We hire out milling robots to pattern shops, boatyards and set builders, and need a new six-axis robot arm with a milling spindle on its flange.
Units travel from site to site, are run by people who don't own them, and come back dusty and knocked.

1. We take 200 a year.
2. It is a 200 kg class arm. The load's centre of gravity may lie up to 240 mm ahead of the tool flange and 200 mm to its side.
3. The wrist centre reaches at least 2,100 mm from the vertical axis, with no dead sector anywhere round the foot.
4. Every axis turns at 75 degrees a second or faster. The tool flange turns through at least 600 degrees in all.
5. The spindle runs at 20,000 rpm or more and gives 3.5 kW without a time limit. It takes HSK-F63 holders, changed at a button press with air at 6 bar.
6. Customers also fit their own tools, so the flange is ISO 9409-1-160-6-M10.
7. It bolts to our bedplates: eight M20 threads on a 924 mm circle, 6.7 degrees either side of each diagonal. With its spindle it weighs no more than 1,500 kg.
8. Our cabinets hold the motor drives (600 V link) and the spindle inverter, and read the axis angles over RS-485. Everything plugs in behind the foot: one size 24 B plug, three M23 plugs, an 8 mm air hose and an M8 earth stud.
9. Dry dust of wood, foam and aluminium must stay out of the spindle bearings and the electrics.
10. Users will run it into its ends of travel. The three large axes need solid stops that hold the drive's full torque, and whatever a hit uses up is replaced on site.
11. After a knock or a motor change, each axis must be zeroed again on site without a measuring machine.

# The design

**What 200 kg does at full stretch**

I start with the shoulder, because it sets the size of everything below it. With a 1,050 link, a 1,000 forearm and a shoulder 350 ahead of the vertical axis, the wrist centre reaches 350 + 1,050 + 1,001 = 2,401 mm. With the wrist bent so that the load's sideways offset points outward too, its centre hangs 2.54 m from A2, the shoulder axis. That is 1,962 N × 2.54 m = 5.0 kN m. I estimate the arm's own weight at another 4.4, so 9.4 kN m in all.

A cycloidal reducer of 201:1 behind a 30 N m servomotor gives 5 kN m continuously. So A2 needs either a far larger gear or help. A steel spring is the obvious help. To follow the pull I want, 22 kN with the link upright and 33 kN with it level over 198 mm of stroke, it would have to be stretched by about 590 mm. The two pins are only 514 apart. I choose an oil cylinder of 63 bore and 36 rod, which presses on 1.5 litres of nitrogen charged to 90 bar. With the link level the gas is squeezed to 0.87 litre, so 90 × 1.5 / 0.87 = 155 bar. On 2,100 mm² that pulls 32.5 kN at a lever of 171 mm, or 5.6 kN m. The worst place is not a level link but one leant about 60 degrees forward, with the forearm level: 8.6 kN m of load less 4.5 of help leaves 4.1 for the gear.

A1 and A3 get the same motor. A3 carries about 3.8 kN m against 4.9. At 3,000 rpm a ratio of 201 gives 90 degrees a second; I rate these axes at 84 to 86.

The link hangs on one side of the shoulder. A fork round both sides would be stiffer, but its second leg would have to pass outside the A2 and A3 motors, which stand out on that side. The price is twist, since with the wrist bent sideways the load hangs up to 760 mm beside the link's middle. So the link is a closed box, about 330 by 250 with 15 walls, in ductile iron. Bending stress at mid-length is only about 5 MPa; stiffness and castability set the wall.

**Three drives through one wrist**

Three wrist motors weigh 37 kg. Mounted at the wrist they would load A3 with 360 N m and make the wrist too bulky for pockets. Behind the elbow they balance the load instead. Their drives go forward through the forearm as a 15 shaft in a 25 tube in a 41 tube. A 15 shaft that spans about 1,060 whirls near 1,600 rpm, well below the motors' 3,000. Polymer bushes at mid-span steady the shaft and the inner tube, and raise this to an estimated 6,000.

The outer tube turns the hollow A4 gear. The other two end in mitre gears inside the fork, and toothed belts under the left cover carry them on to A5. Straight mitre gears, case-hardened and lapped in pairs, can be cut on an ordinary mill. They will be louder than ground spiral ones, and I accept that.

A5 is the tightest axis. The load's centre lies 442 ahead of it and 200 aside, a lever of 485, so it sees 952 N m, and about 980 with the hand's own weight. A strain-wave set of 160:1 bears 1,090 and fits in the right cheek. A4 sees the same 980 against 1,300, and A6 sees 392 against 650.

**Stops for a robot that turns more than once round**

A fixed lug under the column would leave a dead sector. Instead a swinging lever stands in the foot. A block on the column drags it over by 39.5 degrees until it meets a lug, which gives A1 370 degrees. At the drive's 13 kN m the block, 247 out, pushes with 53 kN. The lug answers with 67, so the pin takes 120. Over the lever's half thickness that bends the 50 pin to about 190 MPa, so lever and pin are 42CrMo4. The lever's neck, 28 by 38, is worse off at about 420 MPa. Quenched and tempered, as both must be ordered, that steel yields at 650 or more. A2 stops on two blocks, each with two M16 screws and a hardened 16 dowel. Polyurethane buffers on M6 studs take the touch and are renewed after a hit.

**The spindle**

Front bearings of 50 by 80 at 24,000 rpm run at 65 × 24,000 = 1.56 million mm/min. That asks for ceramic balls. Liquid cooling would add two lines to a wrist bundle that already holds six, so a fan blows through ducts in the housing. Disc springs clamp the holder and reach 4.8 kN when released. One 70 mm piston at 6 bar gives 2.3 kN; three in a row, less their rods and the return spring, give 6.4.

The spindle stands at 60 degrees to A6. With the forearm level and the cutter vertical, the wrist is then bent by 30 degrees, away from the straight pose in which A4 and A6 fall into line.

**How it is made, and in what order**

At 200 a year I pay for patterns and core boxes, not for casting dies. Base, column and link are sand-cast in ductile iron. Forearm, fork, swing body and wrist housing are A356, since their weight counts twice: A2 and A3 both carry it. Castings need draft, even walls and 3 to 4 mm of stock on machined faces. The spindle body and its rear cover are extrusions. Stepped shafts and flanges are turned, sheet covers and brackets laser-cut.

The column goes on the base, then the A2 gear, link, forearm and A3 motor. The wrist is built on a bench and slides into the forearm with its shafts; the three motors and their belts follow from behind. Then come the counterbalance, the spindle and the cables. The shroud's three panels come off sideways to reach the cable loop and the stop lever.

**Cables that wind**

The cables cross A1 in a rolling loop 1,900 long behind the shroud. The spindle's bundle stays outside, where a hirer can change it. It has 3,100 free between its clamps and a reserve loop over the elbow. A small board in the connector box turns the six resolver signals into RS-485.

**Against the list**

- Volume: met. Apart from drilling jigs, special tooling is limited to patterns, core boxes and two extrusion dies.
- 200 kg at the given centre: met at rest by the torque ratings of every axis, with A5 at 90 per cent. The arm's own weights are estimates, and the tilting load on the gears' main bearings is still to be checked with their supplier.
- Reach: met, 2,401 mm. Dead sector: none, 370 degrees.
- Speed: met, 84 to 184 degrees a second.
- Flange turn: met, 700 degrees. With A4 and A6 both wound to their ends, though, the bundle bends very tightly, with hardly any margin, so its life is to be tested. Programs should keep off those ends.
- Spindle: 24,000 rpm and 4.4 kW by rating. The temperature rise, estimated at 70 K at full power, is to be tested; a thermal switch guards the winding.
- Tool change: the clamp opens, with 6.4 kN against 4.8. Whether the 1.6 left over always frees a stuck taper is to be tested.
- Tool flange, bedplate and plugs: the flange has the standard's six M10 threads on a 160 circle, 100 recess and 10 dowel hole. Its rim is 186, not the standard's 200, so it must grow, unless the buyer's tools all centre in the recess; I have yet to ask. The foot's eight holes match the bedplate, on 924 and 6.7 degrees off each diagonal, but the M20 by 35 bolts miss its threads: 30 of rim and 5 of washer use up their whole length. They must become 60 long. Plugs: met, with one 24 B, three M23, an 8 mm air union and an M8 stud.
- Mass: about 1,270 kg by estimate, so met; to be confirmed on a scale.
- Dust: missed at the plugs of the sensors and the fan under the spindle's rear cover, where the fan blows unfiltered air; elsewhere to be tested. The fan itself is a dust-tight one, to IP68. Aluminium dust can upset the sensors that watch the tool clamp, so before any robot goes out on hire the plugs and splices there must become dust-tight ones too, with room found for them beside the release cylinder. Seal air blows out along the shaft in front of the spindle's bearings, and the connector box has a corded lid.
- Stops: A1's lever and pin hold the drive's full torque by calculation. The blocks of A1 and A2 take 53 and 55 kN, which puts up to 273 MPa into their dowels if the screws' friction is ignored. That can yield unhardened pins to ISO 2338, so they are hardened ones to ISO 8734. Those dowels and the forearm's aluminium lug on A3 are to be tested. The buffers do not absorb a crash at full speed, and a broken stop lets the arm swing on into whoever stands there. Before any hire each of the three axes also needs a crush element that is renewed on site, sized for the loaded arm at full speed, and a stop that bears its force. To keep its full turn A1 can spare only 5 degrees at each end, or 21.6 mm at the block, where the load alone, at 4.33 m/s, pushes with 87 kN on top of the drive's 53; so its lever, pin, lugs, block and dowel must become stronger, and their room under the column is still to be checked.
- Zeroing: provided. On each axis a sprung pin finds a V-notch on the next link. Its repeatability is to be tested.

Three more weak spots are my own trade-offs. There are no encoders at the outputs, so wind-up in the gears shows at the cutter, and I promise no milling accuracy yet. The cables in the A1 loop and the conduits at the elbow bend tightly and are wearing parts; a flexing test must set when they are changed. And in some poses the spindle can strike the fork or the column, so the outlines of all three must go into the controller before the first move, and it must refuse any pose in which they would touch. It belongs to the buyer, who has still to say whether it can. The other changes called for here are not in the model yet: it still has plugs and splices that are not dust-tight, the short floor bolts, the 186 rim and the weaker A1 stop, and it lacks the crush elements and the stops that bear their force.

design.py (build123d, millimetres) builds the pieces and their assembly, and ends with product, the parts list, where each made piece names the folder of its shop programs. Its other words: bodies: what moves as one, the first standing still; joins: how the copies of a body hold; joints: a tree, each at 0 in the pose drawn; stops: copies that meet at the end of a range; loops: pins that close a linkage; couples: gears, screws, belts and cables; followers: pushed along until they touch; springs: their two ends; order: each copy with the way it comes from, and how far; show: about six seconds of the product at work; stands: false if it is held, hung or bolted down; mounted: what a wall, door or bench holds; pushed: stays until it is moved on; part_of: the larger machine; yearly: how many are made in a year; spec: the ratings, loads, sizes and flows of such a product; drives: what moves each axis; tools: tool points with their payload; harnesses: wires and cables with their ends, holds and runs, cut to length; tolerances: datums, sizes and fits that matter, by piece. Part 1 of 7:

FILE: design.py
"""Six-axis milling robot of the 200 kg class, with a tool-changing spindle."""

import math
from bisect import bisect
from collections import namedtuple
from functools import cache
from itertools import accumulate

from build123d import *


# Machined features. A face is a plane whose normal points out of the metal.
Holes = namedtuple("Holes", "face spots d depth tapped sink reamed fine", defaults=(False, None, False, None))  # sink: counterbore (d, depth); fine: the pitch of a fine thread
Seat = namedtuple("Seat", "face d depth cored fit over", defaults=(0, 0, False, 6))  # a round face or bore; over: cleared above the face
Groove = namedtuple("Groove", "face d depth width bore")  # in a bore; depth: to its far flank
Keyseat = namedtuple("Keyseat", "d z")  # on the +X side of a shaft
Turned = namedtuple("Turned", "outside bore holes keyseats grooves threads", defaults=((), (), (), (), ()))  # outlines: (d, z), z rising
Reducer = namedtuple("Reducer", "flange body carrier bore case_holes carrier_holes ratio")  # (d, from z, to z); the output faces +Z
Motor = namedtuple("Motor", "square body length pilot shaft key holes")
Bearing = namedtuple("Bearing", "bore outside width")
Clamp = namedtuple("Clamp", "bore outside width height")  # height: from the foot to the centre
Pulley = namedtuple("Pulley", "teeth bore hub key")  # hub: its length under the flange; key: width, and depth in the hub
Gauge = namedtuple("Gauge", "face cartridge wall")  # the seat of a mastering cartridge; wall: the metal that its pin passes
Clip = namedtuple("Clip", "groove free thickness spiral", defaults=(False,))  # a circlip: its diameter in the groove, and at its free edge


def ring(circle, count, first=0.0):
    """Evenly spaced spots on a bolt circle."""
    return [polar(circle / 2, first + 360 * k / count) for k in range(count)]


def polar(radius, angle):
    return radius * math.cos(math.radians(angle)), radius * math.sin(math.radians(angle))


def corners(u, v):
    return [(u, v), (-u, v), (-u, -v), (u, -v)]


def steps(z, *sections):
    """The outline of a stepped shaft or bore from z on; each section is (diameter, the z at which it ends)."""
    starts = [z, *(end for _, end in sections)]
    return [point for start, (d, end) in zip(starts, sections) for point in ((d, start), (d, end))]


def facing(way, x=0.0, y=0.0, z=0.0):
    """The face through a point that looks along "+X", "-Z" and so on. Its first axis is Y on an X face, else X."""
    normal = Vector(*(float(way[0] + "1") * (axis == way[1]) for axis in "XYZ"))
    return Plane((x, y, z), x_dir=(0, 1, 0) if way[1] == "X" else (1, 0, 0), z_dir=normal)


def radial(radius, angle, z, rise=0.0):
    """The face on a round about Z that looks outward, and upward by the angle rise."""
    level, up = polar(1, rise)
    return Plane((*polar(radius, angle), z), x_dir=(*polar(1, angle + 90), 0), z_dir=(*polar(level, angle), up))


CENTRE = [(0, 0)]

# ---- Axes
SHOULDER_OUT, SHOULDER_UP = 350, 750
LINK_LENGTH, ELBOW_DROP, FOREARM_LENGTH, HAND_LENGTH = 1050, 45, 1000, 213
WRIST_BEND = 30
SPINDLE_OUT, SPINDLE_UP = 1665, 1348  # the face of the tool taper

# ---- Fits and stock
SLIP, PRESS, BEARING_FIT, DEBURR, LEAD_IN = 0.04, 0.02, 0.011, 0.3, 0.5
HOUSING_FIT, PILOT_PLAY, SPIGOT_PLAY = 0.015, 0.01, 0.02  # bearing seats are N7, so ball bearings on fast shafts are C3; pilots are H7 on h6
BELT_SETTING = 3.2  # the pilot bores of the belt motors are larger by this, so that the motors shift 1.5 each way
STATOR_SHRINK, ROTOR_SHRINK = 0.12, 0.05  # both stay tight when hot and at 24,000 rpm
HARD_PRESS = 0.04  # for drawn cups and gauge notches, which their fit alone holds
STOCK = 4  # on the machined faces of castings
KEY_WIDTH, KEY_LENGTH, KEY_SUNK, KEY_ROOM = 5, 16, 2.8, 2.4  # DIN 6885 A 5 x 5
DOWEL, DOWEL_HOLE = (8, 20), 13  # ISO 2338, half in each piece; the depth of a blind hole
PLUG_THREAD, PLUG_WAY = 12, 10.2  # of oil plugs and gauge cartridges

NOTCH_DEPTH = 1.5  # at rest each pin stands 2 clear of its notch
CARTRIDGES = {"Gauge cartridge": 14, "Long gauge cartridge": 72, "Elbow gauge cartridge": 184}  # reach
NOTCHES = {"Gauge notch": (8, 8, 12, 4), "A1 gauge post": (16, 20, 22, 275), "A2 gauge post": (10, 16, 14, 50)}  # the shank's d and length, the head's d and height
NOTCH_TIPS = {"A1 gauge post": (10, 14)}  # d and length; the upper clamp of the A1 cable loop passes beside it

# ---- Reducers
MAIN_REDUCER = Reducer((430, 0, 30), (366, -6, 104), (310, 0, 118), 48, Holes(facing("+Z", z=30), ring(400, 16, 11.25), 13.5, 30), Holes(facing("+Z", z=118), ring(240, 12, 15), 16, 28, True), 201)
ELBOW_REDUCER = Reducer((325, 0, 24), (284, -6, 92), (240, 0, 99), 42, Holes(facing("+Z", z=24), ring(305, 16, 11.25), 11, 24), Holes(facing("+Z", z=99), ring(150, 12, 15), 16, 28, True), 201)  # its slim input passes the A4 drive tube with 3.4 to spare
ROLL_REDUCER = Reducer((222, 0, 18), (184, -45, 34), (150, -42, 41), 56, Holes(facing("+Z", z=18), ring(203, 16, 11.25), 9, 18), Holes(facing("-Z", z=-42), ring(128, 8, 22.5), 11, 83, sink=(18, 11)), 161)
TWIST_REDUCER = Reducer((188, -10, 10), (160, -29, 13), (124, -42, 22), 28, Holes(facing("-Z", z=-10), ring(175, 16, 11.25), 5.5, 20), Holes(facing("+Z", z=22), ring(96, 12, 15), 9, 64, sink=(15, 9)), 80)  # its carrier stands still; its case is the outside of the hand, and turns

# ---- The gear of A5 is a strain-wave component set of size 50, measured from the wrist's middle plane to the right; only its rim shows.
# The circular spline stands on the fork, the flexspline drives the swing body, and the wrist has its own bearings for both.
BEND_RATIO, FLEX_FACE, FLEX_LENGTH, FLEX_D, FLEX_BOSS = 160, 72, 41, 127, (80, 40, 5)  # the boss: d, bore, thickness
SPLINE_D, SPLINE_WIDTH, SPLINE_PILOT, CUP_ROOM = 170, 22, (135, 4), 133  # CUP_ROOM: the bore that its maker asks for round the flexspline
SPLINE_FACE = FLEX_FACE + FLEX_LENGTH
SPLINE_END, SPLINE_SPOTS = SPLINE_FACE + SPLINE_WIDTH, ring(156, 20, 9)  # it is drilled to order
CIRCULAR_SPLINE = Turned(steps(SPLINE_FACE - SPLINE_PILOT[1], (SPLINE_PILOT[0] - SPIGOT_PLAY, SPLINE_FACE), (SPLINE_D, SPLINE_END)), steps(SPLINE_FACE - SPLINE_PILOT[1], (FLEX_D + 4, SPLINE_FACE), (FLEX_D + 2 * SLIP, SPLINE_END)), [Holes(facing("+Z", z=SPLINE_END), SPLINE_SPOTS, 6.6, SPLINE_WIDTH)])
FLEX_SCREWS = Holes(facing("+Z", z=FLEX_FACE + FLEX_BOSS[2]), ring(60, 8, 22.5), 13.5, FLEX_BOSS[2])
FLEXSPLINE = Turned(steps(FLEX_FACE, (FLEX_BOSS[0] - SPIGOT_PLAY, FLEX_FACE + 3.5), (FLEX_D, SPLINE_END - 1)), steps(FLEX_FACE, (FLEX_BOSS[1], FLEX_FACE + FLEX_BOSS[2]), (FLEX_D - 3, SPLINE_END - 1)), [FLEX_SCREWS])  # its teeth, its friction shim and the wave generator's oval are left undrawn
WAVE_GENERATOR = (FLEX_D - 3 - 2 * SLIP, SPLINE_FACE + 1, SPLINE_END - 2)  # d, from, to
# On the gear's side the swing body runs in a crossed-roller ring (42 kN and 2 kN m static) with both its rings clamped, and 111 from it in a ball bearing (25 kN) on the trunnion.
SWING_BEARING, SWING_SHOULDERS, SWING_BEARING_X = Bearing(80, 120, 16), (91, 111), 52
SWING_BEARING_END, HUB_SEAT = SWING_BEARING_X + SWING_BEARING.width, SWING_BEARING_X - 3
HUB_SPIGOT, BEND_BEARING_X = 78, 36  # the bearing is on the input shaft, and takes the wave generator's thrust
BEND_HUB = Turned(steps(HUB_SEAT, (HUB_SPIGOT - SPIGOT_PLAY, SWING_BEARING_X + 0.5), (SWING_BEARING.bore + BEARING_FIT, SWING_BEARING_END), (SWING_SHOULDERS[0], FLEX_FACE), (FLEX_BOSS[1] - SPIGOT_PLAY, FLEX_FACE + 4)), steps(HUB_SEAT, (26, FLEX_FACE + 4)), [Holes(facing("+Z", z=FLEX_FACE), FLEX_SCREWS.spots, FLEX_SCREWS.d, FLEX_FACE - HUB_SEAT)])  # its end is ground to suit, so that it nips the inner ring as it seats
CHEEK_FACE, CHEEK_BORE = SPLINE_FACE - 6, 144
RING_SPOTS, RING_BACK, SLEEVE_NOSE = ring(130, 12, 15), SWING_BEARING_X - 8, SWING_BEARING_X + 0.2  # the clamp ring stands 0.2 off the sleeve, so that it clamps the outer ring
CLAMP_RING = Turned(steps(RING_BACK, (CHEEK_BORE - 0.5, SWING_BEARING_X)), steps(RING_BACK, (SWING_SHOULDERS[1], SWING_BEARING_X)), [Holes(facing("-Z", z=RING_BACK), RING_SPOTS, 5.5, SWING_BEARING_X - RING_BACK, sink=(9.5, 5))])
GEAR_SLEEVE = Turned(steps(SLEEVE_NOSE, (CHEEK_BORE - SPIGOT_PLAY, CHEEK_FACE), (SPLINE_D, SPLINE_FACE)), steps(SLEEVE_NOSE, (SWING_BEARING.outside - HOUSING_FIT, SWING_BEARING_END), (SWING_SHOULDERS[1], FLEX_FACE + 1), (CUP_ROOM, SPLINE_FACE - SPLINE_PILOT[1] - 0.5), (SPLINE_PILOT[0] + PILOT_PLAY, SPLINE_FACE)), [Holes(facing("+Z", z=SPLINE_FACE), SPLINE_SPOTS, 6.6, SPLINE_FACE - CHEEK_FACE), Holes(facing("-Z", z=SLEEVE_NOSE), RING_SPOTS, 5, 14, True)])
BEND_CAP = Turned(steps(SPLINE_END, (SPLINE_D, SPLINE_END + 4), (124, SPLINE_END + 8)), holes=[Holes(facing("+Z", z=SPLINE_END + 4), SPLINE_SPOTS, 6.6, 4)])
BEND_CAP_RECESS = Holes(facing("-Z", z=SPLINE_END), CENTRE, 32, 3)  # for the end of the input shaft and its circlip

# ---- Servomotors
MAIN_MOTOR = Motor(192, 176, 210, (130, 4), (28, 58), (8, 3), Holes(facing("-Z", z=-14), ring(215, 4, 45), 13.5, 14))
WRIST_MOTOR = Motor(126, 116, 240, (110, 3.5), (24, 50), (8, 3), Holes(facing("-Z", z=-10), ring(140, 4, 45), 9, 10))
SOCKET_D, SOCKET_OUT, SOCKET_APART = 24, 24, 44  # M23

# ---- Base: the origin is on the floor, on A1
FOOT_R, FOOT_RIM, FOOT_TOP, PEDESTAL_TOP = 492, 30, 105, 235
BASE_SECTION = [(0, 207), (158, 207), (166, 199), (178, 14), (190, 3), (412, 3), (420, -STOCK), (FOOT_R + 1, -STOCK), (FOOT_R - 1, FOOT_RIM), (450, 99), (444, 104), (438.6, FOOT_TOP - 0.2), (432, 130), (414, 130), (410, 38), (396, 23), (214, 23), (200, 37), (186, 239), (0, 239)]  # (r, z)
FOOT_CIRCLE, FOOT_PAIRS, FOOT_PAIR_HALF = 924, (45, 135, 225, 315), 6.7
FOOT_BOLTS = Holes(facing("+Z", z=FOOT_RIM), [polar(FOOT_CIRCLE / 2, a + s * FOOT_PAIR_HALF) for a in FOOT_PAIRS for s in (-1, 1)], 25, FOOT_RIM)
JACK_ANGLE, JACK_R = 275, 456
FOOT_PINS = Holes(facing("+Z", z=FOOT_RIM + 1.5), [*(polar(FOOT_CIRCLE / 2, a) for a in FOOT_PAIRS), polar(JACK_R, JACK_ANGLE)], 22, FOOT_RIM + 1.5)
FOOT_POCKETS = [*((a, 431, 176, 26) for a in FOOT_PAIRS), (JACK_ANGLE, 433, 66, 30)]  # angle, back wall's radius, width, corner
FOOT_WASHER = (54, 21, 5)
FOOT_SIDE = (290, 750, 8)  # each side of the foot is trimmed by a wide arc: its centre lies so far beyond A1; its radius and its draft
FOOT_RELIEF = (500, 5)  # the rim stands clear of the floor in front and behind: width and height
BASE_SEATS = [Seat(facing("-Z"), 1040, cored=820), Seat(facing("+Z", z=PEDESTAL_TOP + 4), MAIN_REDUCER.carrier[0] + PILOT_PLAY, 4, 120, True), *(Seat(facing("+Z", x, y, FOOT_RIM), 56, over=3) for x, y in FOOT_BOLTS.spots)]
BASE_CARRIER_HOLES = Holes(facing("-Z", z=207), MAIN_REDUCER.carrier_holes.spots, 17.5, 28, sink=(28, 2))
PEDESTAL_SUMP, RIB_DRAFT = (150, 16), 1.5
DRAIN_RIB, LEVER_FACE = radial(194, 270, 226, RIB_DRAFT), radial(224, 55, 183, RIB_DRAFT)  # the oil drain and the stop lever of A1, each on a rib of the pedestal
DRAIN_FACE, DRAIN_FLAT, DRAIN_FLAT_CORNER = radial(193, 270, 226), (56, 30, 13), 12  # the plug's seat is milled from above: the cut's width, its reach, and its half height
DRAIN_CUT = facing("+Z", *DRAIN_FACE.offset(DRAIN_FLAT[1] / 2).origin)
DRAIN_WELL = Holes(BASE_SEATS[1].face.offset(-PEDESTAL_SUMP[1]), [(0, -66)], 16, 7)  # where the drain meets the sump
PEDESTAL_RIBS = [(DRAIN_RIB, 26, 11), (LEVER_FACE, 96, 44)]  # width, and height over the face's centre
TROUGH_FLOOR = 23
A1_GAUGE_SPOT = polar(368, 65)  # outside the cable loop, and beyond the reach of its fold
BASE_NOTCH = Plane((*A1_GAUGE_SPOT, TROUGH_FLOOR + 4), x_dir=(*A1_GAUGE_SPOT, 0), z_dir=(0, 0, 1))
BOX_POST, BOX_UP = (34, 72, 460), 114  # the two posts under the connector box: width, depth, y
TROUGH_DRAINS = Holes(facing("+Z", z=TROUGH_FLOOR), ring(600, 4, 45), 9, 20)
BOX_FEET = [(-80, 478), (80, 478)]
PAD_SEATS = [Seat(facing("+Z", x, y, BOX_UP), 44) for x, y in BOX_FEET]
BASE_BOX_HOLES = Holes(facing("+Z", z=BOX_UP), BOX_FEET, 10, 18, True)
LOOP_RADII, LOOP_ANGLE = (372, 335), 150  # the lower and the upper clamp of the A1 cable loop
BASE_CLAMP = facing("+Z", *polar(LOOP_RADII[0], LOOP_ANGLE), 27)

# ---- End stops. Their buffers lie half a degree or more beyond each range, and are renewed after a hit.
BUFFER, WRIST_BUFFER, BUFFER_STUD = (38, 20), (18, 10), (6, 6)
STOP_SIZE, STOP_BUFFER_UP, STOP_DOWEL = (84, 34, 48), 28, (16, 40)
STOP_SCREWS = Holes(facing("+Z", z=STOP_SIZE[2]), [(-26, 0), (16, 0)], 17.5, STOP_SIZE[2], sink=(26, 17))
STOP_DOWEL_HOLE = Holes(facing("-Z"), [(-5, 0)], STOP_DOWEL[0], 26, reamed=True)  # the dowel takes the shear, 55 kN at the peak torque of A2
STOP_BUFFERS = [Holes(facing("+X", STOP_SIZE[0] / 2, 0, STOP_BUFFER_UP), CENTRE, BUFFER_STUD[0], 8, True)]
STOP_CAM_HOLES = Holes(facing("-Y", 35, -STOP_SIZE[1] / 2), [(0, 14), (0, 28)], 5, 9, True)  # for the cam of a range switch; two screws blank them

# ---- Stop lever of A1: the origin is its pivot, Y up. Its heavy tail keeps it upright; a block under the column drags it over against a lug, so that A1 turns more than once round.
# At the peak torque of A1 the head takes 53 kN, the tail 67 and the pin 120. When a buffer is squashed by 4, the steel nose lands on the lug, and the head still stands 10 up the block's face.
LEVER_THICKNESS, LEVER_BORE, LEVER_SWING, LEVER_PLAY = 1.5 * IN, 56, 39.5, 0.5
LEVER_HEAD, LEVER_FILLET = [(33, 159), (33, 139), (14, 139), (14, 120), (26, 48), (46, 16)], 7  # one side of its T head, neck and hub
LEVER_TAIL, LEVER_NOSE = (29, -106), [(-70, 0), (26, 0), (30, 14.5), (50, 14.5)]  # the middle of a buffer's seat; from there, along and out of it, the seat and the nose
LEVER_BUFFERS = [Holes(Plane((side * LEVER_TAIL[0], LEVER_TAIL[1], LEVER_THICKNESS / 2), x_dir=(0, 0, 1), z_dir=(*polar(side, -side * LEVER_SWING), 0)), CENTRE, BUFFER_STUD[0], 8, True) for side in (1, -1)]
LEVER_SEAT = Seat(facing("+Z", z=LEVER_THICKNESS), LEVER_BORE, LEVER_THICKNESS, 0, True, 0)
LEVER_SHANK, LOCK_GROOVE, LOCK_SCREW = (50, 66), (44, -30.15, -26), (6, 20)  # d and length; the dog point of a lock screw stands in the groove
LEVER_PIN = Turned(steps(-LEVER_SHANK[1], (LEVER_SHANK[0] - SLIP, 0), (LEVER_BORE - 0.1, LEVER_THICKNESS + 2 * LEVER_PLAY), (68, 45)), grooves=[LOCK_GROOVE])
LEVER_PIN_HOLE = Holes(LEVER_FACE, CENTRE, LEVER_SHANK[0], LEVER_SHANK[1] + 20)  # right through, so that the pin can be driven out
LOCK_THREAD = Holes(Plane(LEVER_FACE.location * facing("+Y", 0, PEDESTAL_RIBS[1][2], sum(LOCK_GROOVE[1:]) / 2).location), CENTRE, LOCK_SCREW[0], PEDESTAL_RIBS[1][2] - LEVER_SHANK[0] / 2 + LEAD_IN, True)
LEVER_BOSS = (84, 144, 145)  # inside the pedestal, behind the pin: width, radius of its face, height of its underside
LEVER_LUG = (44, 110, 268, 142)  # thickness, from and to along the pivot's axis, top

# ---- Shroud, shoulder band and loop guide
SHEET, SHROUD_SHEET = 1.52, 3.04  # the thicker sheet guides the A1 cable loop
SHROUD_FOOT_R, SHROUD_TOP_R, SHROUD_HEIGHT = 439, 383, 214
SHROUD_PANELS, SHROUD_SEAM = {"Shroud": (180, 360), "Right shroud": (0, 90), "Left shroud": (90, 180)}, 0.1  # degrees
SHROUD_LEAN = math.degrees(math.atan2(SHROUD_FOOT_R - SHROUD_TOP_R, SHROUD_HEIGHT))
SHROUD_SCREW_UP, SHROUD_SCREW_ANGLES = 14, (186, 270, 354, 6, 60, 120, 174)
SHROUD_SCREW_R = SHROUD_FOOT_R - SHROUD_SCREW_UP * math.tan(math.radians(SHROUD_LEAN))
SHROUD_SPOTS = [radial(SHROUD_SCREW_R, a, FOOT_TOP + SHROUD_SCREW_UP, SHROUD_LEAN) for a in SHROUD_SCREW_ANGLES]
CABLE_PORT_D, CABLE_PORT_UP = 76, 180
SHROUD_PORT_ANGLE = 90
BAND_WIDTH, BAND_GAP, BAND_SCREW_Z, BAND_SCREW_ANGLES = 57, 1, 15, (22.5, 337.5)
BAND_R = MAIN_REDUCER.flange[0] / 2 + 0.1
GUIDE_R, GUIDE_Z, GUIDE_ARC = 296, (240, 358), (145, 425)  # the upper leg of the A1 cable loop winds onto this drum under the column, clear of the stop lever
GUIDE_SCREW_Z, GUIDE_SCREW_ANGLES, GUIDE_LUG = 349, (168, 248, 328, 408), (18, 340, 5)  # a lug's depth, underside and degrees

# ---- Connector box and resolver board; the origin is the middle of the box's underside
BOX_SIZE, BOX_WALL, BOX_Y = (290, 250, 130), 7, 575
BOX_LID = 3.04
BOX_LID_HOLES = Holes(facing("+Z", z=BOX_SIZE[2]), [*corners(135, 115), *corners(45, 118.5), *corners(138.5, 38)], 5, 9, True)
BOX_RIM = (19, 14)  # the width and height of the flange inside the mouth
LID_CORD, LID_GROOVE = 4, (4.76, 3.2)  # the lid squeezes its cord by a fifth; the groove's width and depth
LID_CORD_PATH = (BOX_SIZE[0] - 27, BOX_SIZE[1] - 27, 20)  # inside the screws: length, width, corner
BOX_DRAIN = Holes(facing("-Z"), CENTRE, 12, BOX_WALL, True, fine=1.5)
PORT_BORE = 41
BOX_FOOT_HOLES = Holes(facing("+Z", z=BOX_WALL), [(x, y - BOX_Y) for x, y in BOX_FEET], 11, BOX_WALL)
BOARD_SIZE, BOARD_AT = (170, 80, 1.6), (0, 68, 16)
BOARD_HOLES = Holes(facing("+Z", *BOARD_AT), corners(79, 34), 3, 8, True)
RESOLVER_SOCKETS, DATA_SOCKET, DATA_NETS = [(25 * k - 62.5, -30) for k in range(6)], (66, -8), ["+24V", "GND", "BUS_A", "BUS_B"]
PANEL = facing("+Y", 0, BOX_SIZE[1] / 2 - 3, 92)
LOW_PANEL = facing("+Y", 0, BOX_SIZE[1] / 2 - 4, 46)
PANEL_SOCKETS = {"spindle": (PANEL, -62, 25), "signals": (PANEL, -100, 25), "data": (LOW_PANEL, 98, 25), "air": (LOW_PANEL, -98, 16), "earth": (LOW_PANEL, -50, 8)}  # face, x, thread
MOTOR_PANEL = facing("+Y", 32, BOX_SIZE[1] / 2 - 3, 96)
MOTOR_FLANGE, MOTOR_CUTOUT, MOTOR_SPOTS = (140, 43), (112, 35), corners(65, 16)  # bulkhead housing of size 24 B
MOTOR_WINDOWS = [((MOTOR_FLANGE[0] + 3, MOTOR_FLANGE[1] + 3), 3, 0), (MOTOR_CUTOUT, 0, -BOX_WALL)]  # size, top, floor
WINDOW_CORNER = 4
MOTOR_SOCKET_HOLES = Holes(facing("+Z", z=5), MOTOR_SPOTS, 4.5, 5)
SOCKET_TAIL = 26
BOX_PORT = facing("-Y", 0, -BOX_SIZE[1] / 2, CABLE_PORT_UP - BOX_UP)

# ---- Column: the origin is on the floor, on A1
COLUMN_FACE = PEDESTAL_TOP + MAIN_REDUCER.carrier[2]
DECK, SHOULDER_FACE, SHOULDER_MOTOR_FACE = COLUMN_FACE + 28, 40, 68
SKIRT_R, SKIRT_EDGE = 465, 322
SKIRT_TOP = [(SKIRT_R, SKIRT_EDGE), (SKIRT_R - 1, 333), (459, 338), (420, 346), (350, 377), (310, DECK + 3), (0, DECK + 3)]
REDUCER_RECESS = [(0, -7), (168, -7), (174, 3)]  # (r, height over the seat)
SKIRT_UNDER = [*((r, COLUMN_FACE - height) for r, height in REDUCER_RECESS), (222, COLUMN_FACE - 3), (234, 360), (350, 360), (368, 352), (420, SKIRT_EDGE)]
HOUSING_ROWS = [(37, 234, -405, 190), (110, 233, -392, 186), (170, 224, -360, 178), (198, 208, -335, 166), (223, 184, -308, 150), (237, 162, -290, 136)]  # x, radius about A2, y of the front and rear foot
HOUSING_ROOM_ROWS = [(SHOULDER_MOTOR_FACE + 3, 210, -400, 164), (168, 200, -362, 154), (195, 180, -335, 140), (216, 148, -305, 122)]
HOUSING_REAR_TOP = 560
WINDOW = (-334, 751, 170, 139)  # y, z, half length, half height
MOTOR_RELIEF = [(116, -1), (130, -1), (132, 6), (115, 6)]  # round the pad of the A2 motor
MOTOR_WELL_R, MOTOR_WELL_MOUTH = 156, 90  # the well is open to the rear as far as this x
REAR_PORT, SIDE_PORT = (165, 450, 96), (-395, 456, 80)  # cable ways: x or y, z, d
DECK_SLOT = (-90, 289, 260, 76, 12)  # x, y, length, width, angle
FLANK_SECTION = [(462, 334), (432, 440), (421, 496), (412, 502), (402, 496), (398, 400), (380, 352)]  # the wall on the skirt's left
FLANK_SIDE = [(-250, 330), (-150, 372), (-40, 478), (10, 506), (215, 506), (300, 330)]  # (y, z)
EYE_PAD = (318, 10, 96, 250, 420)  # x, y, width, length, top
RIGHT_EYES = Holes(facing("+Z", z=EYE_PAD[4]), [(342, -75), (330, 85)], 16, 30, True)
LEFT_EYES = [radial(436, a, 468) for a in (175, 158)]
TOWER_FACE, TOWER_WIDTH, TOWER_R = -240, 46, 52
PIVOT_Y, PIVOT_Z = 330, 630  # the counterbalance's rear pin
TOWER_FOOT = (20, 375)  # the tower runs forward over the reducer's bolt ring
TOP_PAD = (37, 145, 70, 992)  # x from, x to, width, top
STOP_PAD = (80, 88, 1004)  # behind the upper stop block: x to, width, top
BACK_BOSS = Plane(Pos(178, -SHOULDER_OUT, SHOULDER_UP) * Rot(45, 0, 0) * facing("+Y", 0, 240).location)  # on the back of the shoulder housing
REAR_FIN = ((214, 234), (20, 190), (SKIRT_EDGE + 30, 680))  # at its rear right corner: x, y and z from and to
STOP_R, STOP_ANGLES = 237, (90, 278)  # A2 stop blocks: degrees from the front, over the top
A1_STOP_R, A1_STOP_ANGLE, A1_STOP_Z = 247, 235, 345  # the block under the deck, opposite the stop lever
A2_GAUGE_SPOT = polar(STOP_R, 246)  # (y, z) from A2
SHOULDER_PORTS = ring(300, 2, 90)  # A2's oil filler and drain, beside its motor
RIGHT_CLAMP_ANGLE, FRONT_CLAMP_ANGLE = 14, 264
COLUMN_CLAMPS = {"loop": facing("-Z", *polar(LOOP_RADII[1], LOOP_ANGLE), 358), "deck": facing("+Z", 75, 310, 392), "right": facing("+Z", *polar(446, RIGHT_CLAMP_ANGLE), 346.5), "front": radial(452, FRONT_CLAMP_ANGLE, 354, 58), "under": facing("+Z", -80, -395, 425)}
SHOULDER_SEAT = facing("-X", SHOULDER_FACE, -SHOULDER_OUT, SHOULDER_UP)
SHOULDER_MOTOR_SEAT = facing("+X", SHOULDER_MOTOR_FACE, -SHOULDER_OUT, SHOULDER_UP)
PIVOT_SEAT = facing("-X", TOWER_FACE, PIVOT_Y, PIVOT_Z)
PIN_D, PIN_SHANK, PIN_DEPTH, PIN_TIGHT, PIN_THREAD, CRANK_BOSS = 30, 50, 70, 0.08, 27, 82
COLUMN_SEATS = [
    Seat(facing("-Z", z=COLUMN_FACE), 456, cored=366),
    Seat(facing("-Z", z=COLUMN_FACE), MAIN_REDUCER.body[0] + PILOT_PLAY, 6.5, 338, True),
    Seat(facing("-Z", z=COLUMN_FACE + 7), MAIN_MOTOR.pilot[0] + PILOT_PLAY, 25, 122, True, 0),
    Seat(facing("+Z", z=DECK), 250, cored=122),
    Seat(SHOULDER_SEAT, 520, cored=366),
    Seat(SHOULDER_SEAT, MAIN_REDUCER.body[0] + PILOT_PLAY, 6.5, 338, True),
    Seat(SHOULDER_SEAT.offset(-7), MAIN_MOTOR.pilot[0] + PILOT_PLAY, 25, 122, True, 0),
    Seat(SHOULDER_MOTOR_SEAT, 234, cored=122),
    Seat(PIVOT_SEAT, 78),
    Seat(PIVOT_SEAT, PIN_SHANK, PIN_DEPTH, 0, True),
]
COLUMN_CASE_HOLES = [Holes(face, MAIN_REDUCER.case_holes.spots, 12, 19, True) for face in (facing("-Z", z=COLUMN_FACE), SHOULDER_SEAT)]
COLUMN_MOTOR_HOLES = [Holes(face, MAIN_MOTOR.holes.spots, 12, 21, True) for face in (facing("+Z", z=DECK), SHOULDER_MOTOR_SEAT)]

# ---- Link arm: the origin is on A2, in the robot's middle plane
LINK_PARTING = 205
LINK_ROWS = [(-100, 160, 100, 300), (-30, 192, 92, 334), (50, 198, 86, 356), (150, 193, 88, 372), (260, 182, 118, 383), (350, 175, 135, 390), (520, 166, 148, 396), (660, 160, 156, 392), (826, 154, 162, 374), (955, 150, 164, 350), (1050, 146, 164, 322), (1110, 133, 164, 298), (1157, 101, 166, 272), (1184, 66, 170, 250), (1198, 30, 180, 228)]  # height, half depth, inner and outer side
LINK_ROOM_ROWS = [(-110, 130, 198, 280), (-30, 172, 196, 318), (60, 183, 194, 342), (150, 178, 170, 357), (260, 167, 138, 368), (350, 160, 151, 375), (520, 151, 163, 381), (660, 144, 172, 376), (826, 138, 179, 358), (955, 133, 184, 333), (1050, 128, 184, 305), (1110, 112, 184, 280), (1150, 80, 186, 255), (1170, 40, 192, 232)]
LINK_FULLNESS = (3.6, 7)
LINK_SHOULDER_FACE = SHOULDER_FACE - MAIN_REDUCER.carrier[2]
ELBOW_FACE = -65
LINK_ELBOW_FACE = ELBOW_FACE - ELBOW_REDUCER.carrier[2]
HUB_R, HUB_OUTER = 205, 210
HUB_SECTION = [(0, 74), (180, 74), (186, 66), (188, 20), (HUB_R - 1, 20), (HUB_R, 74), (HUB_R - 3, 77), (HUB_R - 3, 80), (HUB_R + 2, 84), (HUB_R, HUB_OUTER - 6), (HUB_R - 6, HUB_OUTER), (0, HUB_OUTER)]  # (r, -x)
HUB_RECESS = [(0, 106), (166, 106), (178, 118), (178, 168), (147, 184), (150, 420), (0, 420)]
HUB_MOUTH = (177, 160, 230, 70)  # the lip of the recess ends where the hollow of the arm begins: radius, -x from and to, height
HEAD_SECTION = [(0, 157), (145, 157), (148, 161), (148, 176), (138, 183), (0, 183)]
HEAD_RECESS = [(0, 180), (96, 180), (102, 420), (0, 420)]
HEAD_PLATE = [(0, 170), (122, 170), (116, 192), (0, 192)]
LINK_SCOOP = [(-HUB_OUTER + 2, -90), (-226, -44), (-268, -13), (-330, 4), (-430, 10)]  # (x, z)
CRANK_R, CRANK_ANGLE = 176, -10  # the counterbalance's front pin
CRANK_Y, CRANK_Z = polar(CRANK_R, CRANK_ANGLE)
CRANK_SEAT = facing("-X", TOWER_FACE, CRANK_Y, CRANK_Z)
LINK_ELBOW_SEAT = facing("+X", LINK_ELBOW_FACE + 4, 0, LINK_LENGTH)
LINK_SEATS = [Seat(facing("+X", LINK_SHOULDER_FACE + 4), MAIN_REDUCER.carrier[0] + PILOT_PLAY, 4, 0, True), Seat(LINK_ELBOW_SEAT, 300, cored=230), Seat(LINK_ELBOW_SEAT, ELBOW_REDUCER.carrier[0] + PILOT_PLAY, 4, 0, True), Seat(CRANK_SEAT, CRANK_BOSS + 8), Seat(CRANK_SEAT, PIN_SHANK, PIN_DEPTH, 0, True)]
LINK_SHOULDER_HOLES = Holes(facing("-X", -106), MAIN_REDUCER.carrier_holes.spots, 17.5, 28, sink=(28, 2))
LINK_ELBOW_HOLES = Holes(facing("-X", -192, 0, LINK_LENGTH), ELBOW_REDUCER.carrier_holes.spots, 17.5, 28, sink=(28, 2))
GAUGE_FIN = (-117, 218, 20, 46, 226)  # x, angle from +Y, width, length, outer radius
SHOULDER_LUG = (-70, 30, -21, 222, 256)  # x from, x to, angle from +Y, inner and outer radius
LUG_MEETS, LUG_WEB = 20.5, 38  # its flanks lie flat on the buffers this many degrees from a stop block; the thickness of its web
ELBOW_LUG = (-104, 266, 232, 44)  # x of its face, angle from +Y and radius about A3, its own radius
LINK_CLAMPS = {"low": facing("-X", -398, -78, 180), "high": facing("-X", -382, -56, 842), "inside": facing("+X", -356, -50, 215)}
LINK_SPARE_BOSSES = [facing("-X", -408, -70, 385), facing("-X", -408, -70, 535)]
HEAD_BOSS = Plane(Pos(-173, 0, LINK_LENGTH) * Rot(140, 0, 0) * facing("+Y", 0, 152).location)  # a spare thread on the rim of the head

# ---- Counterbalance: the origin is on its rear pin, Z toward the link
# Oil on the rod's side (2,100 mm2) works against 1.5 litres of gas, charged to 90 bar; with the link upright it is pumped up to 105 bar, a reserve of 0.2 litre.
# With the link level the stroke is 198 and the pull 33 kN at 155 bar, which takes 5.6 kN m off A2; a fast move raises it to 38 kN at 181 bar.
# The piston has 217 to go, and is 3 short of the manifold when the forward buffer of A2 is squashed flat.
BALANCER_X = -292
BALANCER_LENGTH = math.hypot(PIVOT_Y + SHOULDER_OUT - CRANK_Y, PIVOT_Z - SHOULDER_UP - CRANK_Z)
ROD_END, ROD_THREAD = (64, 22, 32, 60), (22, 1.5)  # GIHR-K 30: head across, width, shank, length from the centre
ROD_STUD, ROD_ENGAGED, UNDERCUT = 26, 22, 3.15
BARREL_START, BARREL_LENGTH, BARREL_BORE, ROD_D = 84, 256, 63, 36
BARREL_D, BARREL_SPOTS, O_RING = 96, ring(80, 8, 22.5), (2, 1.5, 2.7)  # the ring's section, and the depth and width of its recess
BARREL = Turned(steps(0, (BARREL_D, BARREL_LENGTH)), steps(0, (BARREL_BORE, BARREL_LENGTH - O_RING[1]), (BARREL_BORE + 2 * O_RING[2], BARREL_LENGTH)), [Holes(facing("-Z"), BARREL_SPOTS, 8, 18, True), Holes(facing("+Z", z=BARREL_LENGTH), BARREL_SPOTS, 8, 18, True)])
BREATHER, CAP_SPIGOT = facing("-Z", 0, 25, -20), 3
BARREL_CAP = Turned(steps(-20 - ROD_STUD, (ROD_THREAD[0], -20), (BARREL_D, 0), (BARREL_BORE - SLIP, CAP_SPIGOT)), holes=[Holes(facing("-Z", z=-20), BARREL_SPOTS, 9, 20), Holes(BREATHER, CENTRE, 5, 7, True), Holes(BREATHER, CENTRE, 3, 20 + CAP_SPIGOT)], grooves=[(19.6, -24.15, -20)], threads=[(*ROD_THREAD, -20 - ROD_STUD, -24.15)])
ROD_LENGTH, PISTON_LENGTH, GUIDE_RING_Z, PISTON_SEAL_Z = 385, 26, 4, 16
ROD_SHOULDER = ROD_LENGTH - ROD_STUD
PISTON_ROD = Turned(steps(0, (BARREL_BORE - 0.2, PISTON_LENGTH), (ROD_D - 0.05, ROD_SHOULDER), (ROD_THREAD[0], ROD_LENGTH)), grooves=[(58, GUIDE_RING_Z, GUIDE_RING_Z + 6), (58.2, PISTON_SEAL_Z, PISTON_SEAL_Z + 4.15), (19.6, ROD_SHOULDER, ROD_SHOULDER + UNDERCUT)], threads=[(*ROD_THREAD, ROD_LENGTH, ROD_SHOULDER + UNDERCUT)])
MANIFOLD_SIZE, MANIFOLD_SPIGOT, ACCUMULATOR_APART, GLAND_BORE = (96, 240, 56), 5, 200, ROD_D + 0.3
MANIFOLD_WAIST, MANIFOLD_TIP = (10, 14, 38), (11, 104, 16)  # (x, y, r) of the rounds of its oval; the flats between them seat the fittings
MANIFOLD_WINGS, MANIFOLD_BOSS, WING_BEVEL = 32, 94, (6, 30)  # the wings are thin and the upper tip is bevelled (its land, degrees), so that the link clears them when the rear buffer of A2 is squashed flat
BEVEL_FACE = Plane(facing("+Y", 0, MANIFOLD_SIZE[1] / 2, WING_BEVEL[0]).location * Rot(WING_BEVEL[1], 0, 0))
FLANK_LEAN = math.degrees(math.asin((MANIFOLD_WAIST[2] - MANIFOLD_TIP[2]) / math.dist(MANIFOLD_WAIST[:2], MANIFOLD_TIP[:2])) - math.atan2(MANIFOLD_TIP[0] - MANIFOLD_WAIST[0], MANIFOLD_TIP[1] - MANIFOLD_WAIST[1]))
OIL_WAY_Z = 20
BLEED_FACE = Plane(Pos(-MANIFOLD_TIP[0], MANIFOLD_TIP[1]) * radial(MANIFOLD_TIP[2], 180 - FLANK_LEAN, OIL_WAY_Z).location * Pos(20, 0))  # on the outer flank of the upper wing, out of the link's way
MANIFOLD_SEATS = [Seat(facing("-Z", z=-MANIFOLD_SPIGOT), 56, 26 + MANIFOLD_SPIGOT, over=0), Seat(facing("-Z", z=26), GLAND_BORE, 30, fit=True, over=0)]
SEAL_GROOVE, GUIDE_GROOVE = Groove(facing("-Z"), 44, 35.5, 6.5, GLAND_BORE), Groove(facing("-Z"), 41, 48.7, 9.7, GLAND_BORE)  # ISO 5597 and ISO 10766
WIPER_SEAT = Seat(facing("+Z", z=MANIFOLD_SIZE[2]), 44, 5, ROD_D, True, 0)
MANIFOLD_SCREWS = Holes(facing("+Z", z=MANIFOLD_SIZE[2]), BARREL_SPOTS, 9, MANIFOLD_SIZE[2])
MANIFOLD_PORTS = Holes(facing("-Z"), [(0, ACCUMULATOR_APART / 2), (0, -ACCUMULATOR_APART / 2)], 18, 14, True)

OIL_WAYS = {  # by the fitting that closes each
    "Bleed valve": Holes(BLEED_FACE, CENTRE, PLUG_WAY, 40),
    "Filling coupling": Holes(facing("-Y", 0, -MANIFOLD_SIZE[1] / 2, OIL_WAY_Z), CENTRE, PLUG_WAY, (MANIFOLD_SIZE[1] + ACCUMULATOR_APART) / 2),  # it runs through both wings
    "Pressure gauge": Holes(facing("-X", -MANIFOLD_SIZE[0] / 2, 0, 16), CENTRE, PLUG_WAY, 23),
    "Burst disc": Holes(facing("+X", MANIFOLD_SIZE[0] / 2, 0, 16), CENTRE, PLUG_WAY, 23),
}
OIL_PORTS = {name: Holes(way.face, CENTRE, 14, 13, True) for name, way in OIL_WAYS.items()}  # ISO 9974, M14 x 1.5
ACCUMULATOR = (100, 205)
PIN_END = 63.2
BALANCER_PIN = Turned([*steps(-PIN_DEPTH, (PIN_SHANK + PIN_TIGHT, 18)), *steps(36, (38, 40.8), (PIN_D - SLIP, PIN_END))], holes=[Holes(facing("+Z", z=PIN_END), CENTRE, 13, PIN_DEPTH + PIN_END)])  # a screw through it draws it to the floor of its bore

# ---- Forearm: the origin is on A4 below A3, Z toward the wrist, Y up
FOREARM_REAR, FOREARM_FRONT, ELBOW_MOTOR_FACE = -294, 500, 50
FOREARM_ROWS = [(FOREARM_REAR - STOCK, -216, 216, -80, 72, 6), (-230, -222, 218, -84, 70, 5), (-130, -185, 205, -88, 66, 5), (0, -142, 196, -90, 60, 5), (130, -126, 178, -92, 62, 4), (250, -116, 138, -100, 90, 2.8), (370, -115, 118, -113, 113, 2.1), (440, -118, 118, -118, 118, 2), (FOREARM_FRONT + STOCK, -118, 118, -118, 118, 2)]  # z, y from and to, -x from and to, fullness
FOREARM_ROOM_ROWS = [(-206, -200, 200, -70, 54, 5), (-130, -168, 190, -73, 46, 5), (0, -127, 181, -75, 40, 5), (130, -111, 162, -77, 44, 4), (250, -101, 122, -85, 74, 2.8), (340, -98, 103, -94, 93, 2.2), (396, -98, 99, -97, 97, 2)]
BELT_ROOM, BULKHEAD = (108, 384, 46), -228  # width, height, corner
FOREARM_ELBOW_SEAT = facing("-X", ELBOW_FACE, ELBOW_DROP)
FOREARM_MOTOR_SEAT = facing("+X", ELBOW_MOTOR_FACE, ELBOW_DROP)
FOREARM_BOSS = [(0, 38), (166, 38), (165, -ELBOW_FACE + 3), (0, -ELBOW_FACE + 3)]  # (r, -x)
ELBOW_RECESS = [(0, -7), (126, -7), (134, 9), (0, 9)]
MOTOR_CUP, MOTOR_RECESS = [(0, 28), (142, 28), (146, 80), (142, 94), (0, 94)], [(0, ELBOW_MOTOR_FACE + 3), (126, ELBOW_MOTOR_FACE + 3), (130, 120), (0, 120)]
CUP_BACK = [MOTOR_CUP[0], (118, 28), (142, 47), (142, 120), (0, 120)]  # bevelled, so that no heavy place forms where the cup meets the wall
TUBE_BEARING = Bearing(40, 68, 15)
WRIST_PILOT = 160
POCKET_ANGLES, POCKET_HALF, POCKET_CIRCLE = range(0, 360, 45), 7, 204
BOLT_POCKET = (90, 50, 412, 480)  # floor's radius, width, from z, to z
WRIST_SPOTS = [polar(POCKET_CIRCLE / 2, a + s * POCKET_HALF) for a in POCKET_ANGLES for s in (-1, 1)]
FOREARM_WRIST_HOLES = Holes(facing("+Z", z=FOREARM_FRONT), WRIST_SPOTS, 11, FOREARM_FRONT - BOLT_POCKET[3])
BUFFER_LUG = (-152, (-4, 48), 158, 252)  # x of the stop lug's end, the angles of its flanks from the front, inner and outer radius
LUG_ROOM = (14, 9)  # the lug is cored from inside: its wall, and the degrees that each flank takes
BELLY_GAUGE = facing("-X", -80, -150, -110)
ELBOW_PORTS = [(facing("+Y", -52, 213), 50), (facing("-Y", -52, -138), 65)]  # A3's oil filler and drain, and their lengths
ELBOW_POCKET = (-45, 104, 124, 24)  # where they end: x of its floor, inner and outer radius, width
BELT_WINDOWS, BELT_CAP = [facing("-X", -68, y, -260) for y in (106, -106)], (47, 7)  # to guide each motor belt on and measure its tension
RETAINER_SIZE, RETAINER_HOLES = (94, 62), Holes(facing("-Z", z=BULKHEAD), ring(82, 3, 90), 5, 13, True)
LEFT_PAD, RIGHT_PAD = Plane((-118, 24, 337), x_dir=(0, 0, 1), z_dir=(-1, 0, 0)), facing("+X", 102, 20, 195)
PAD_SPOTS = [(-16, 0), (16, 0)]
FOREARM_SEATS = [
    Seat(FOREARM_ELBOW_SEAT, 334, cored=280, over=30),
    Seat(FOREARM_ELBOW_SEAT, ELBOW_REDUCER.body[0] + PILOT_PLAY, 6.5, 254, True),
    Seat(FOREARM_ELBOW_SEAT.offset(-7), 62, 22, 50, True, 0),
    Seat(FOREARM_MOTOR_SEAT, 250, cored=122),
    Seat(FOREARM_MOTOR_SEAT, MAIN_MOTOR.pilot[0] + PILOT_PLAY, 23, 122, True),
    Seat(facing("+Z", z=FOREARM_FRONT), 244, cored=144),
    Seat(facing("+Z", z=FOREARM_FRONT), WRIST_PILOT + PILOT_PLAY, 7, 144, True),
    *(Seat(facing("-Z", 0, y, FOREARM_REAR), 200, cored=50) for y in (-156, -52, 52, 156)),
    Seat(RETAINER_HOLES.face, RETAINER_SIZE[0] + 4, cored=56),
    Seat(RETAINER_HOLES.face, TUBE_BEARING.outside - HOUSING_FIT, TUBE_BEARING.width, 56, True),
    Seat(LEFT_PAD, 72),
    Seat(RIGHT_PAD, 72),
    *(seat for face in BELT_WINDOWS for seat in (Seat(face, 54, cored=38), Seat(face, BELT_CAP[0], 15, 38, True))),
]
MOTOR_PITCH, MOTOR_PLATE_SIZE, SPACER_LENGTH = 132, (144, 424, 16), 60
MOTOR_FACE = FOREARM_REAR - MOTOR_PLATE_SIZE[2]
PLATE_SPOTS = [*corners(62, 66), *corners(22, 204)]
PLATE_DOWELS = Holes(facing("-Z", z=FOREARM_REAR), [(62, 30), (-62, -30)], DOWEL[0], DOWEL_HOLE, reamed=True)  # they centre the A6 motor on the drive tubes
FOREARM_HOLES = [
    Holes(FOREARM_ELBOW_SEAT, ELBOW_REDUCER.case_holes.spots, 10, 19, True),
    Holes(FOREARM_MOTOR_SEAT, MAIN_MOTOR.holes.spots, 12, 22, True),
    Holes(facing("-Z", z=FOREARM_REAR), PLATE_SPOTS, 6, 14, True),
    Holes(LEFT_PAD, PAD_SPOTS, 8, 14, True),
    Holes(RIGHT_PAD, PAD_SPOTS, 8, 14, True),
    PLATE_DOWELS,
    RETAINER_HOLES,
    FOREARM_WRIST_HOLES,
]
MOTOR_PLATE_SCREWS = Holes(facing("-Z"), PLATE_SPOTS, 6.6, MOTOR_PLATE_SIZE[2], sink=(11, 7))
MOTOR_PLATE_SEATS = [Seat(facing("-Z", 0, y), WRIST_MOTOR.pilot[0] + (BELT_SETTING if y else PILOT_PLAY), MOTOR_PLATE_SIZE[2], 0, True, 0) for y in (-MOTOR_PITCH, 0, MOTOR_PITCH)]
MOTOR_PLATE_THREADS = [Holes(seat.face, WRIST_MOTOR.holes.spots, d, MOTOR_PLATE_SIZE[2], True) for seat, d in zip(MOTOR_PLATE_SEATS, (6, 8, 6))]
MOTOR_PLATE_DOWELS = PLATE_DOWELS._replace(face=facing("-Z"), depth=MOTOR_PLATE_SIZE[2])
MOTOR_WASHER = (17, 6.4, 3)  # it bridges the wide holes of the belt motors
SPACER_SEATS = [Seat(facing("-Z", z=-SPACER_LENGTH), WRIST_MOTOR.pilot[0] + PILOT_PLAY, 5, 0, True, 0), Seat(facing("-Z", z=5 - SPACER_LENGTH), 90, SPACER_LENGTH - 1, over=0)]
SPACER_HOLES = Holes(facing("-Z", z=-SPACER_LENGTH), WRIST_MOTOR.holes.spots, 9, SPACER_LENGTH)

# ---- Wrist drives
BELT_PITCH, BELT_WIDTH, BELT_BACK, PITCH_LINE = 8, 20, 2.4, 0.686  # HTD 8M
PULLEY_WIDTH, PULLEY_FLANGE, PULLEY_RIM, PULLEY_HUB = 22, 1.5, 3.5, 46
TOOTH_GAPS = {22: (3.3, 2.68, 11.3, 0.87), 32: (3.6, 2.63, 7, 1.02)}  # the H8M groove of ISO 13050, by the number of teeth: depth, root radius, flank angle, tip radius
TIP_RUNOUT = 0.02  # the tip radius runs out so far above the turned rim
SHAFT_KEY, MOTOR_KEY, SET_SCREW, SET_SCREW_ANGLE = (KEY_WIDTH, KEY_ROOM), (8, 3.3), (5, 8), 270
WRIST_TEETH = 22
PULLEYS = {"A4 motor pulley": Pulley(32, 24, 46, MOTOR_KEY), "A5 motor pulley": Pulley(32, 24, 18, MOTOR_KEY), "A4 tube pulley": Pulley(32, 40, 0, SHAFT_KEY), "A5 tube pulley": Pulley(32, 25, 0, SHAFT_KEY), "Wrist pulley": Pulley(WRIST_TEETH, 15, 0, SHAFT_KEY), "Sleeve pulley": Pulley(WRIST_TEETH, 30, 0, SHAFT_KEY)}
ROLL_BELT_Z, BEND_BELT_Z = MOTOR_FACE + 52, MOTOR_FACE + 24  # the rear edges of the two motor belts
MITRE_MODULE, MITRE_TEETH, MITRE_FACE, MITRE_BACKLASH = 4, 14, 8.5, 0.16  # the backlash of a pair, half from each gear
MITRE_FRONT, MITRE_DISH, MITRE_BACK, SHIM = 20, 25.5, 50, 0.5  # from the apex; shims, chosen to set the mesh, make up the last of it
MITRES = {"Small mitre gear": (15, 30, 19), "Large mitre gear": (25, 40, 31)}  # bore, hub, nose behind the hub
ROLL_FACE = 690
FORK_FACE = ROLL_FACE + ROLL_REDUCER.carrier[2] - 3
BEND_APEX, TWIST_APEX = FOREARM_LENGTH - 222.5, FOREARM_LENGTH - 157.9  # for belts 624 and 496 long, each pushed out 18 by its idler
INNER_PULLEY, OUTER_PULLEY = 100, 124  # from the wrist's middle plane
SMALL_BEARING, SLEEVE_BEARING, HAND_BEARING = Bearing(15, 32, 9), Bearing(25, 47, 12), Bearing(65, 100, 18)
CROSS_BEARING, PULLEY_BEARING, IDLER_BEARING = Bearing(15, 42, 13), Bearing(30, 47, 9), Bearing(20, 32, 10)
SMALL_NEEDLES, LARGE_NEEDLES = Bearing(15, 21, 12), Bearing(25, 32, 20)
BEARINGS_END, PULLEY_BEARING_Z = 93, 85  # from a mitre gear's apex
CIRCLIPS = {"Circlip": Clip(33.7, 28.9, 1.2, True), "Large circlip": Clip(44.5, 35, 1.75), "Shaft circlip": Clip(14.3, 20, 1), "Stud circlip": Clip(19, 23.4, 1.2, True)}  # for the grooves of DIN 472 32 and 42, and DIN 471 15 and 20; spiral rings have no lugs, and pass each other in an idler by 2.7
TIP_BEARING, TIP_BEARING_Z = Bearing(15, 24, 7), FOREARM_LENGTH - 123  # it locates the A6 shaft and takes the thrust of its gear; the shaft's rear end floats in the coupling
SHAFT_CLIPS = [TWIST_APEX - MITRE_BACK - CIRCLIPS["Shaft circlip"].thickness, TWIST_APEX - MITRE_DISH, TIP_BEARING_Z + TIP_BEARING.width]  # behind and before that gear, and before the bearing
GEAR_BEARING_Z, CARRIER_FACE = BEND_APEX - MITRE_BACK - SLEEVE_BEARING.width, ROLL_FACE + ROLL_REDUCER.carrier[2]
BEARING_CUP = Turned(steps(GEAR_BEARING_Z - 3, (ROLL_REDUCER.bore + PRESS, CARRIER_FACE), (62, CARRIER_FACE + 2)), steps(GEAR_BEARING_Z - 3, (41, GEAR_BEARING_Z), (SLEEVE_BEARING.outside - HOUSING_FIT, CARRIER_FACE + 2)))  # in the A4 carrier; it takes the load of the A5 tube's gear
ROLL_TUBE_STOCK, ROLL_INPUT, HOLLOW_KEY = 1.625 * IN, (-36, 20), 41.5  # HOLLOW_KEY: from the apex to the key of a large mitre gear, behind the needle bearing
LONG_SHAFTS = {  # d, bore, from z, to z, keyseats
    "A4 drive tube": (40, 30.3, MOTOR_FACE + 50, ROLL_FACE + ROLL_INPUT[1], (MOTOR_FACE + 62, ROLL_FACE - 10)),
    "A5 drive tube": (25, 17.4, MOTOR_FACE + 22, BEND_APEX - MITRE_FRONT, (MOTOR_FACE + 34, BEND_APEX - HOLLOW_KEY)),
    "A6 drive shaft": (15, 0, MOTOR_FACE - 8, SHAFT_CLIPS[-1] + 3, (MOTOR_FACE + 5, TWIST_APEX - 36)),
}
FLOATING_END = 28  # of the A6 shaft
STEADY_BUSHES, STEADY_Z = {"A4 tube bush": Bearing(25, 30, 20), "A5 tube bush": Bearing(15, 17, 20)}, 220  # set on a mandrel and bonded into the drawn bores at mid-span, they carry the inner shafts on the A4 tube, which raises the first whirling speed to 6,000 rpm, twice the fastest


def bevel_shaft(end, bearing):
    """A shaft that carries a small mitre gear and two bearings, measured from the gear's apex."""
    seat = SMALL_BEARING.bore + BEARING_FIT
    return Turned(steps(MITRE_FRONT, (seat, MITRE_BACK + SMALL_BEARING.width), (19, BEARINGS_END - bearing.width), (seat, end)), keyseats=[Keyseat(15, 36), Keyseat(15, end - 11)])


BEVEL_SHAFTS = {"A5 cross shaft": bevel_shaft(OUTER_PULLEY + PULLEY_WIDTH, CROSS_BEARING), "A6 cross shaft": bevel_shaft(INNER_PULLEY + PULLEY_WIDTH, CROSS_BEARING), "A6 input shaft": bevel_shaft(162, SMALL_BEARING)}
CLIP_GROOVE = 1.5  # grooves of 1.1 and 1.3 are the standard's; the thrust bears on the far flank
BEND_HELD = [(-BEND_BEARING_X - SMALL_BEARING.width, -BEND_BEARING_X), (-WAVE_GENERATOR[2], -WAVE_GENERATOR[1])]  # its bearing and the wave generator each stand between two circlips
BEND_CLIPS = [z for start, end in BEND_HELD for z in (start - CIRCLIPS["Shaft circlip"].thickness, end)]
BEND_GROOVES = [z for start, end in sorted(BEND_HELD) for z in (start - CIRCLIPS["Shaft circlip"].thickness, end + CIRCLIPS["Shaft circlip"].thickness - CLIP_GROOVE)]
BEND_SHAFT = Turned(steps(-WAVE_GENERATOR[2] - 3, (15 + BEARING_FIT, OUTER_PULLEY + PULLEY_WIDTH)), keyseats=[Keyseat(15, -sum(WAVE_GENERATOR[1:]) / 2), Keyseat(15, OUTER_PULLEY + 11)], grooves=[(CIRCLIPS["Shaft circlip"].groove, z, z + CLIP_GROOVE) for z in BEND_GROOVES])
SLEEVE_END = INNER_PULLEY + PULLEY_WIDTH
SLEEVE_NEEDLES = (MITRE_FRONT, SLEEVE_END - SMALL_NEEDLES.width)
TWIST_SLEEVE = Turned(steps(MITRE_FRONT, (SLEEVE_BEARING.bore + BEARING_FIT, 62), (31, 66), (34, PULLEY_BEARING_Z), (PULLEY_BEARING.bore + BEARING_FIT, SLEEVE_END)), steps(MITRE_FRONT, (SMALL_NEEDLES.outside, MITRE_FRONT + SMALL_NEEDLES.width), (17, SLEEVE_NEEDLES[1]), (SMALL_NEEDLES.outside, SLEEVE_END)), keyseats=[Keyseat(SLEEVE_BEARING.bore, HOLLOW_KEY), Keyseat(PULLEY_BEARING.bore, INNER_PULLEY + 11)])
COUPLING = Turned(steps(0, (42, 72)), steps(0, (24, 45), (15, 72)))
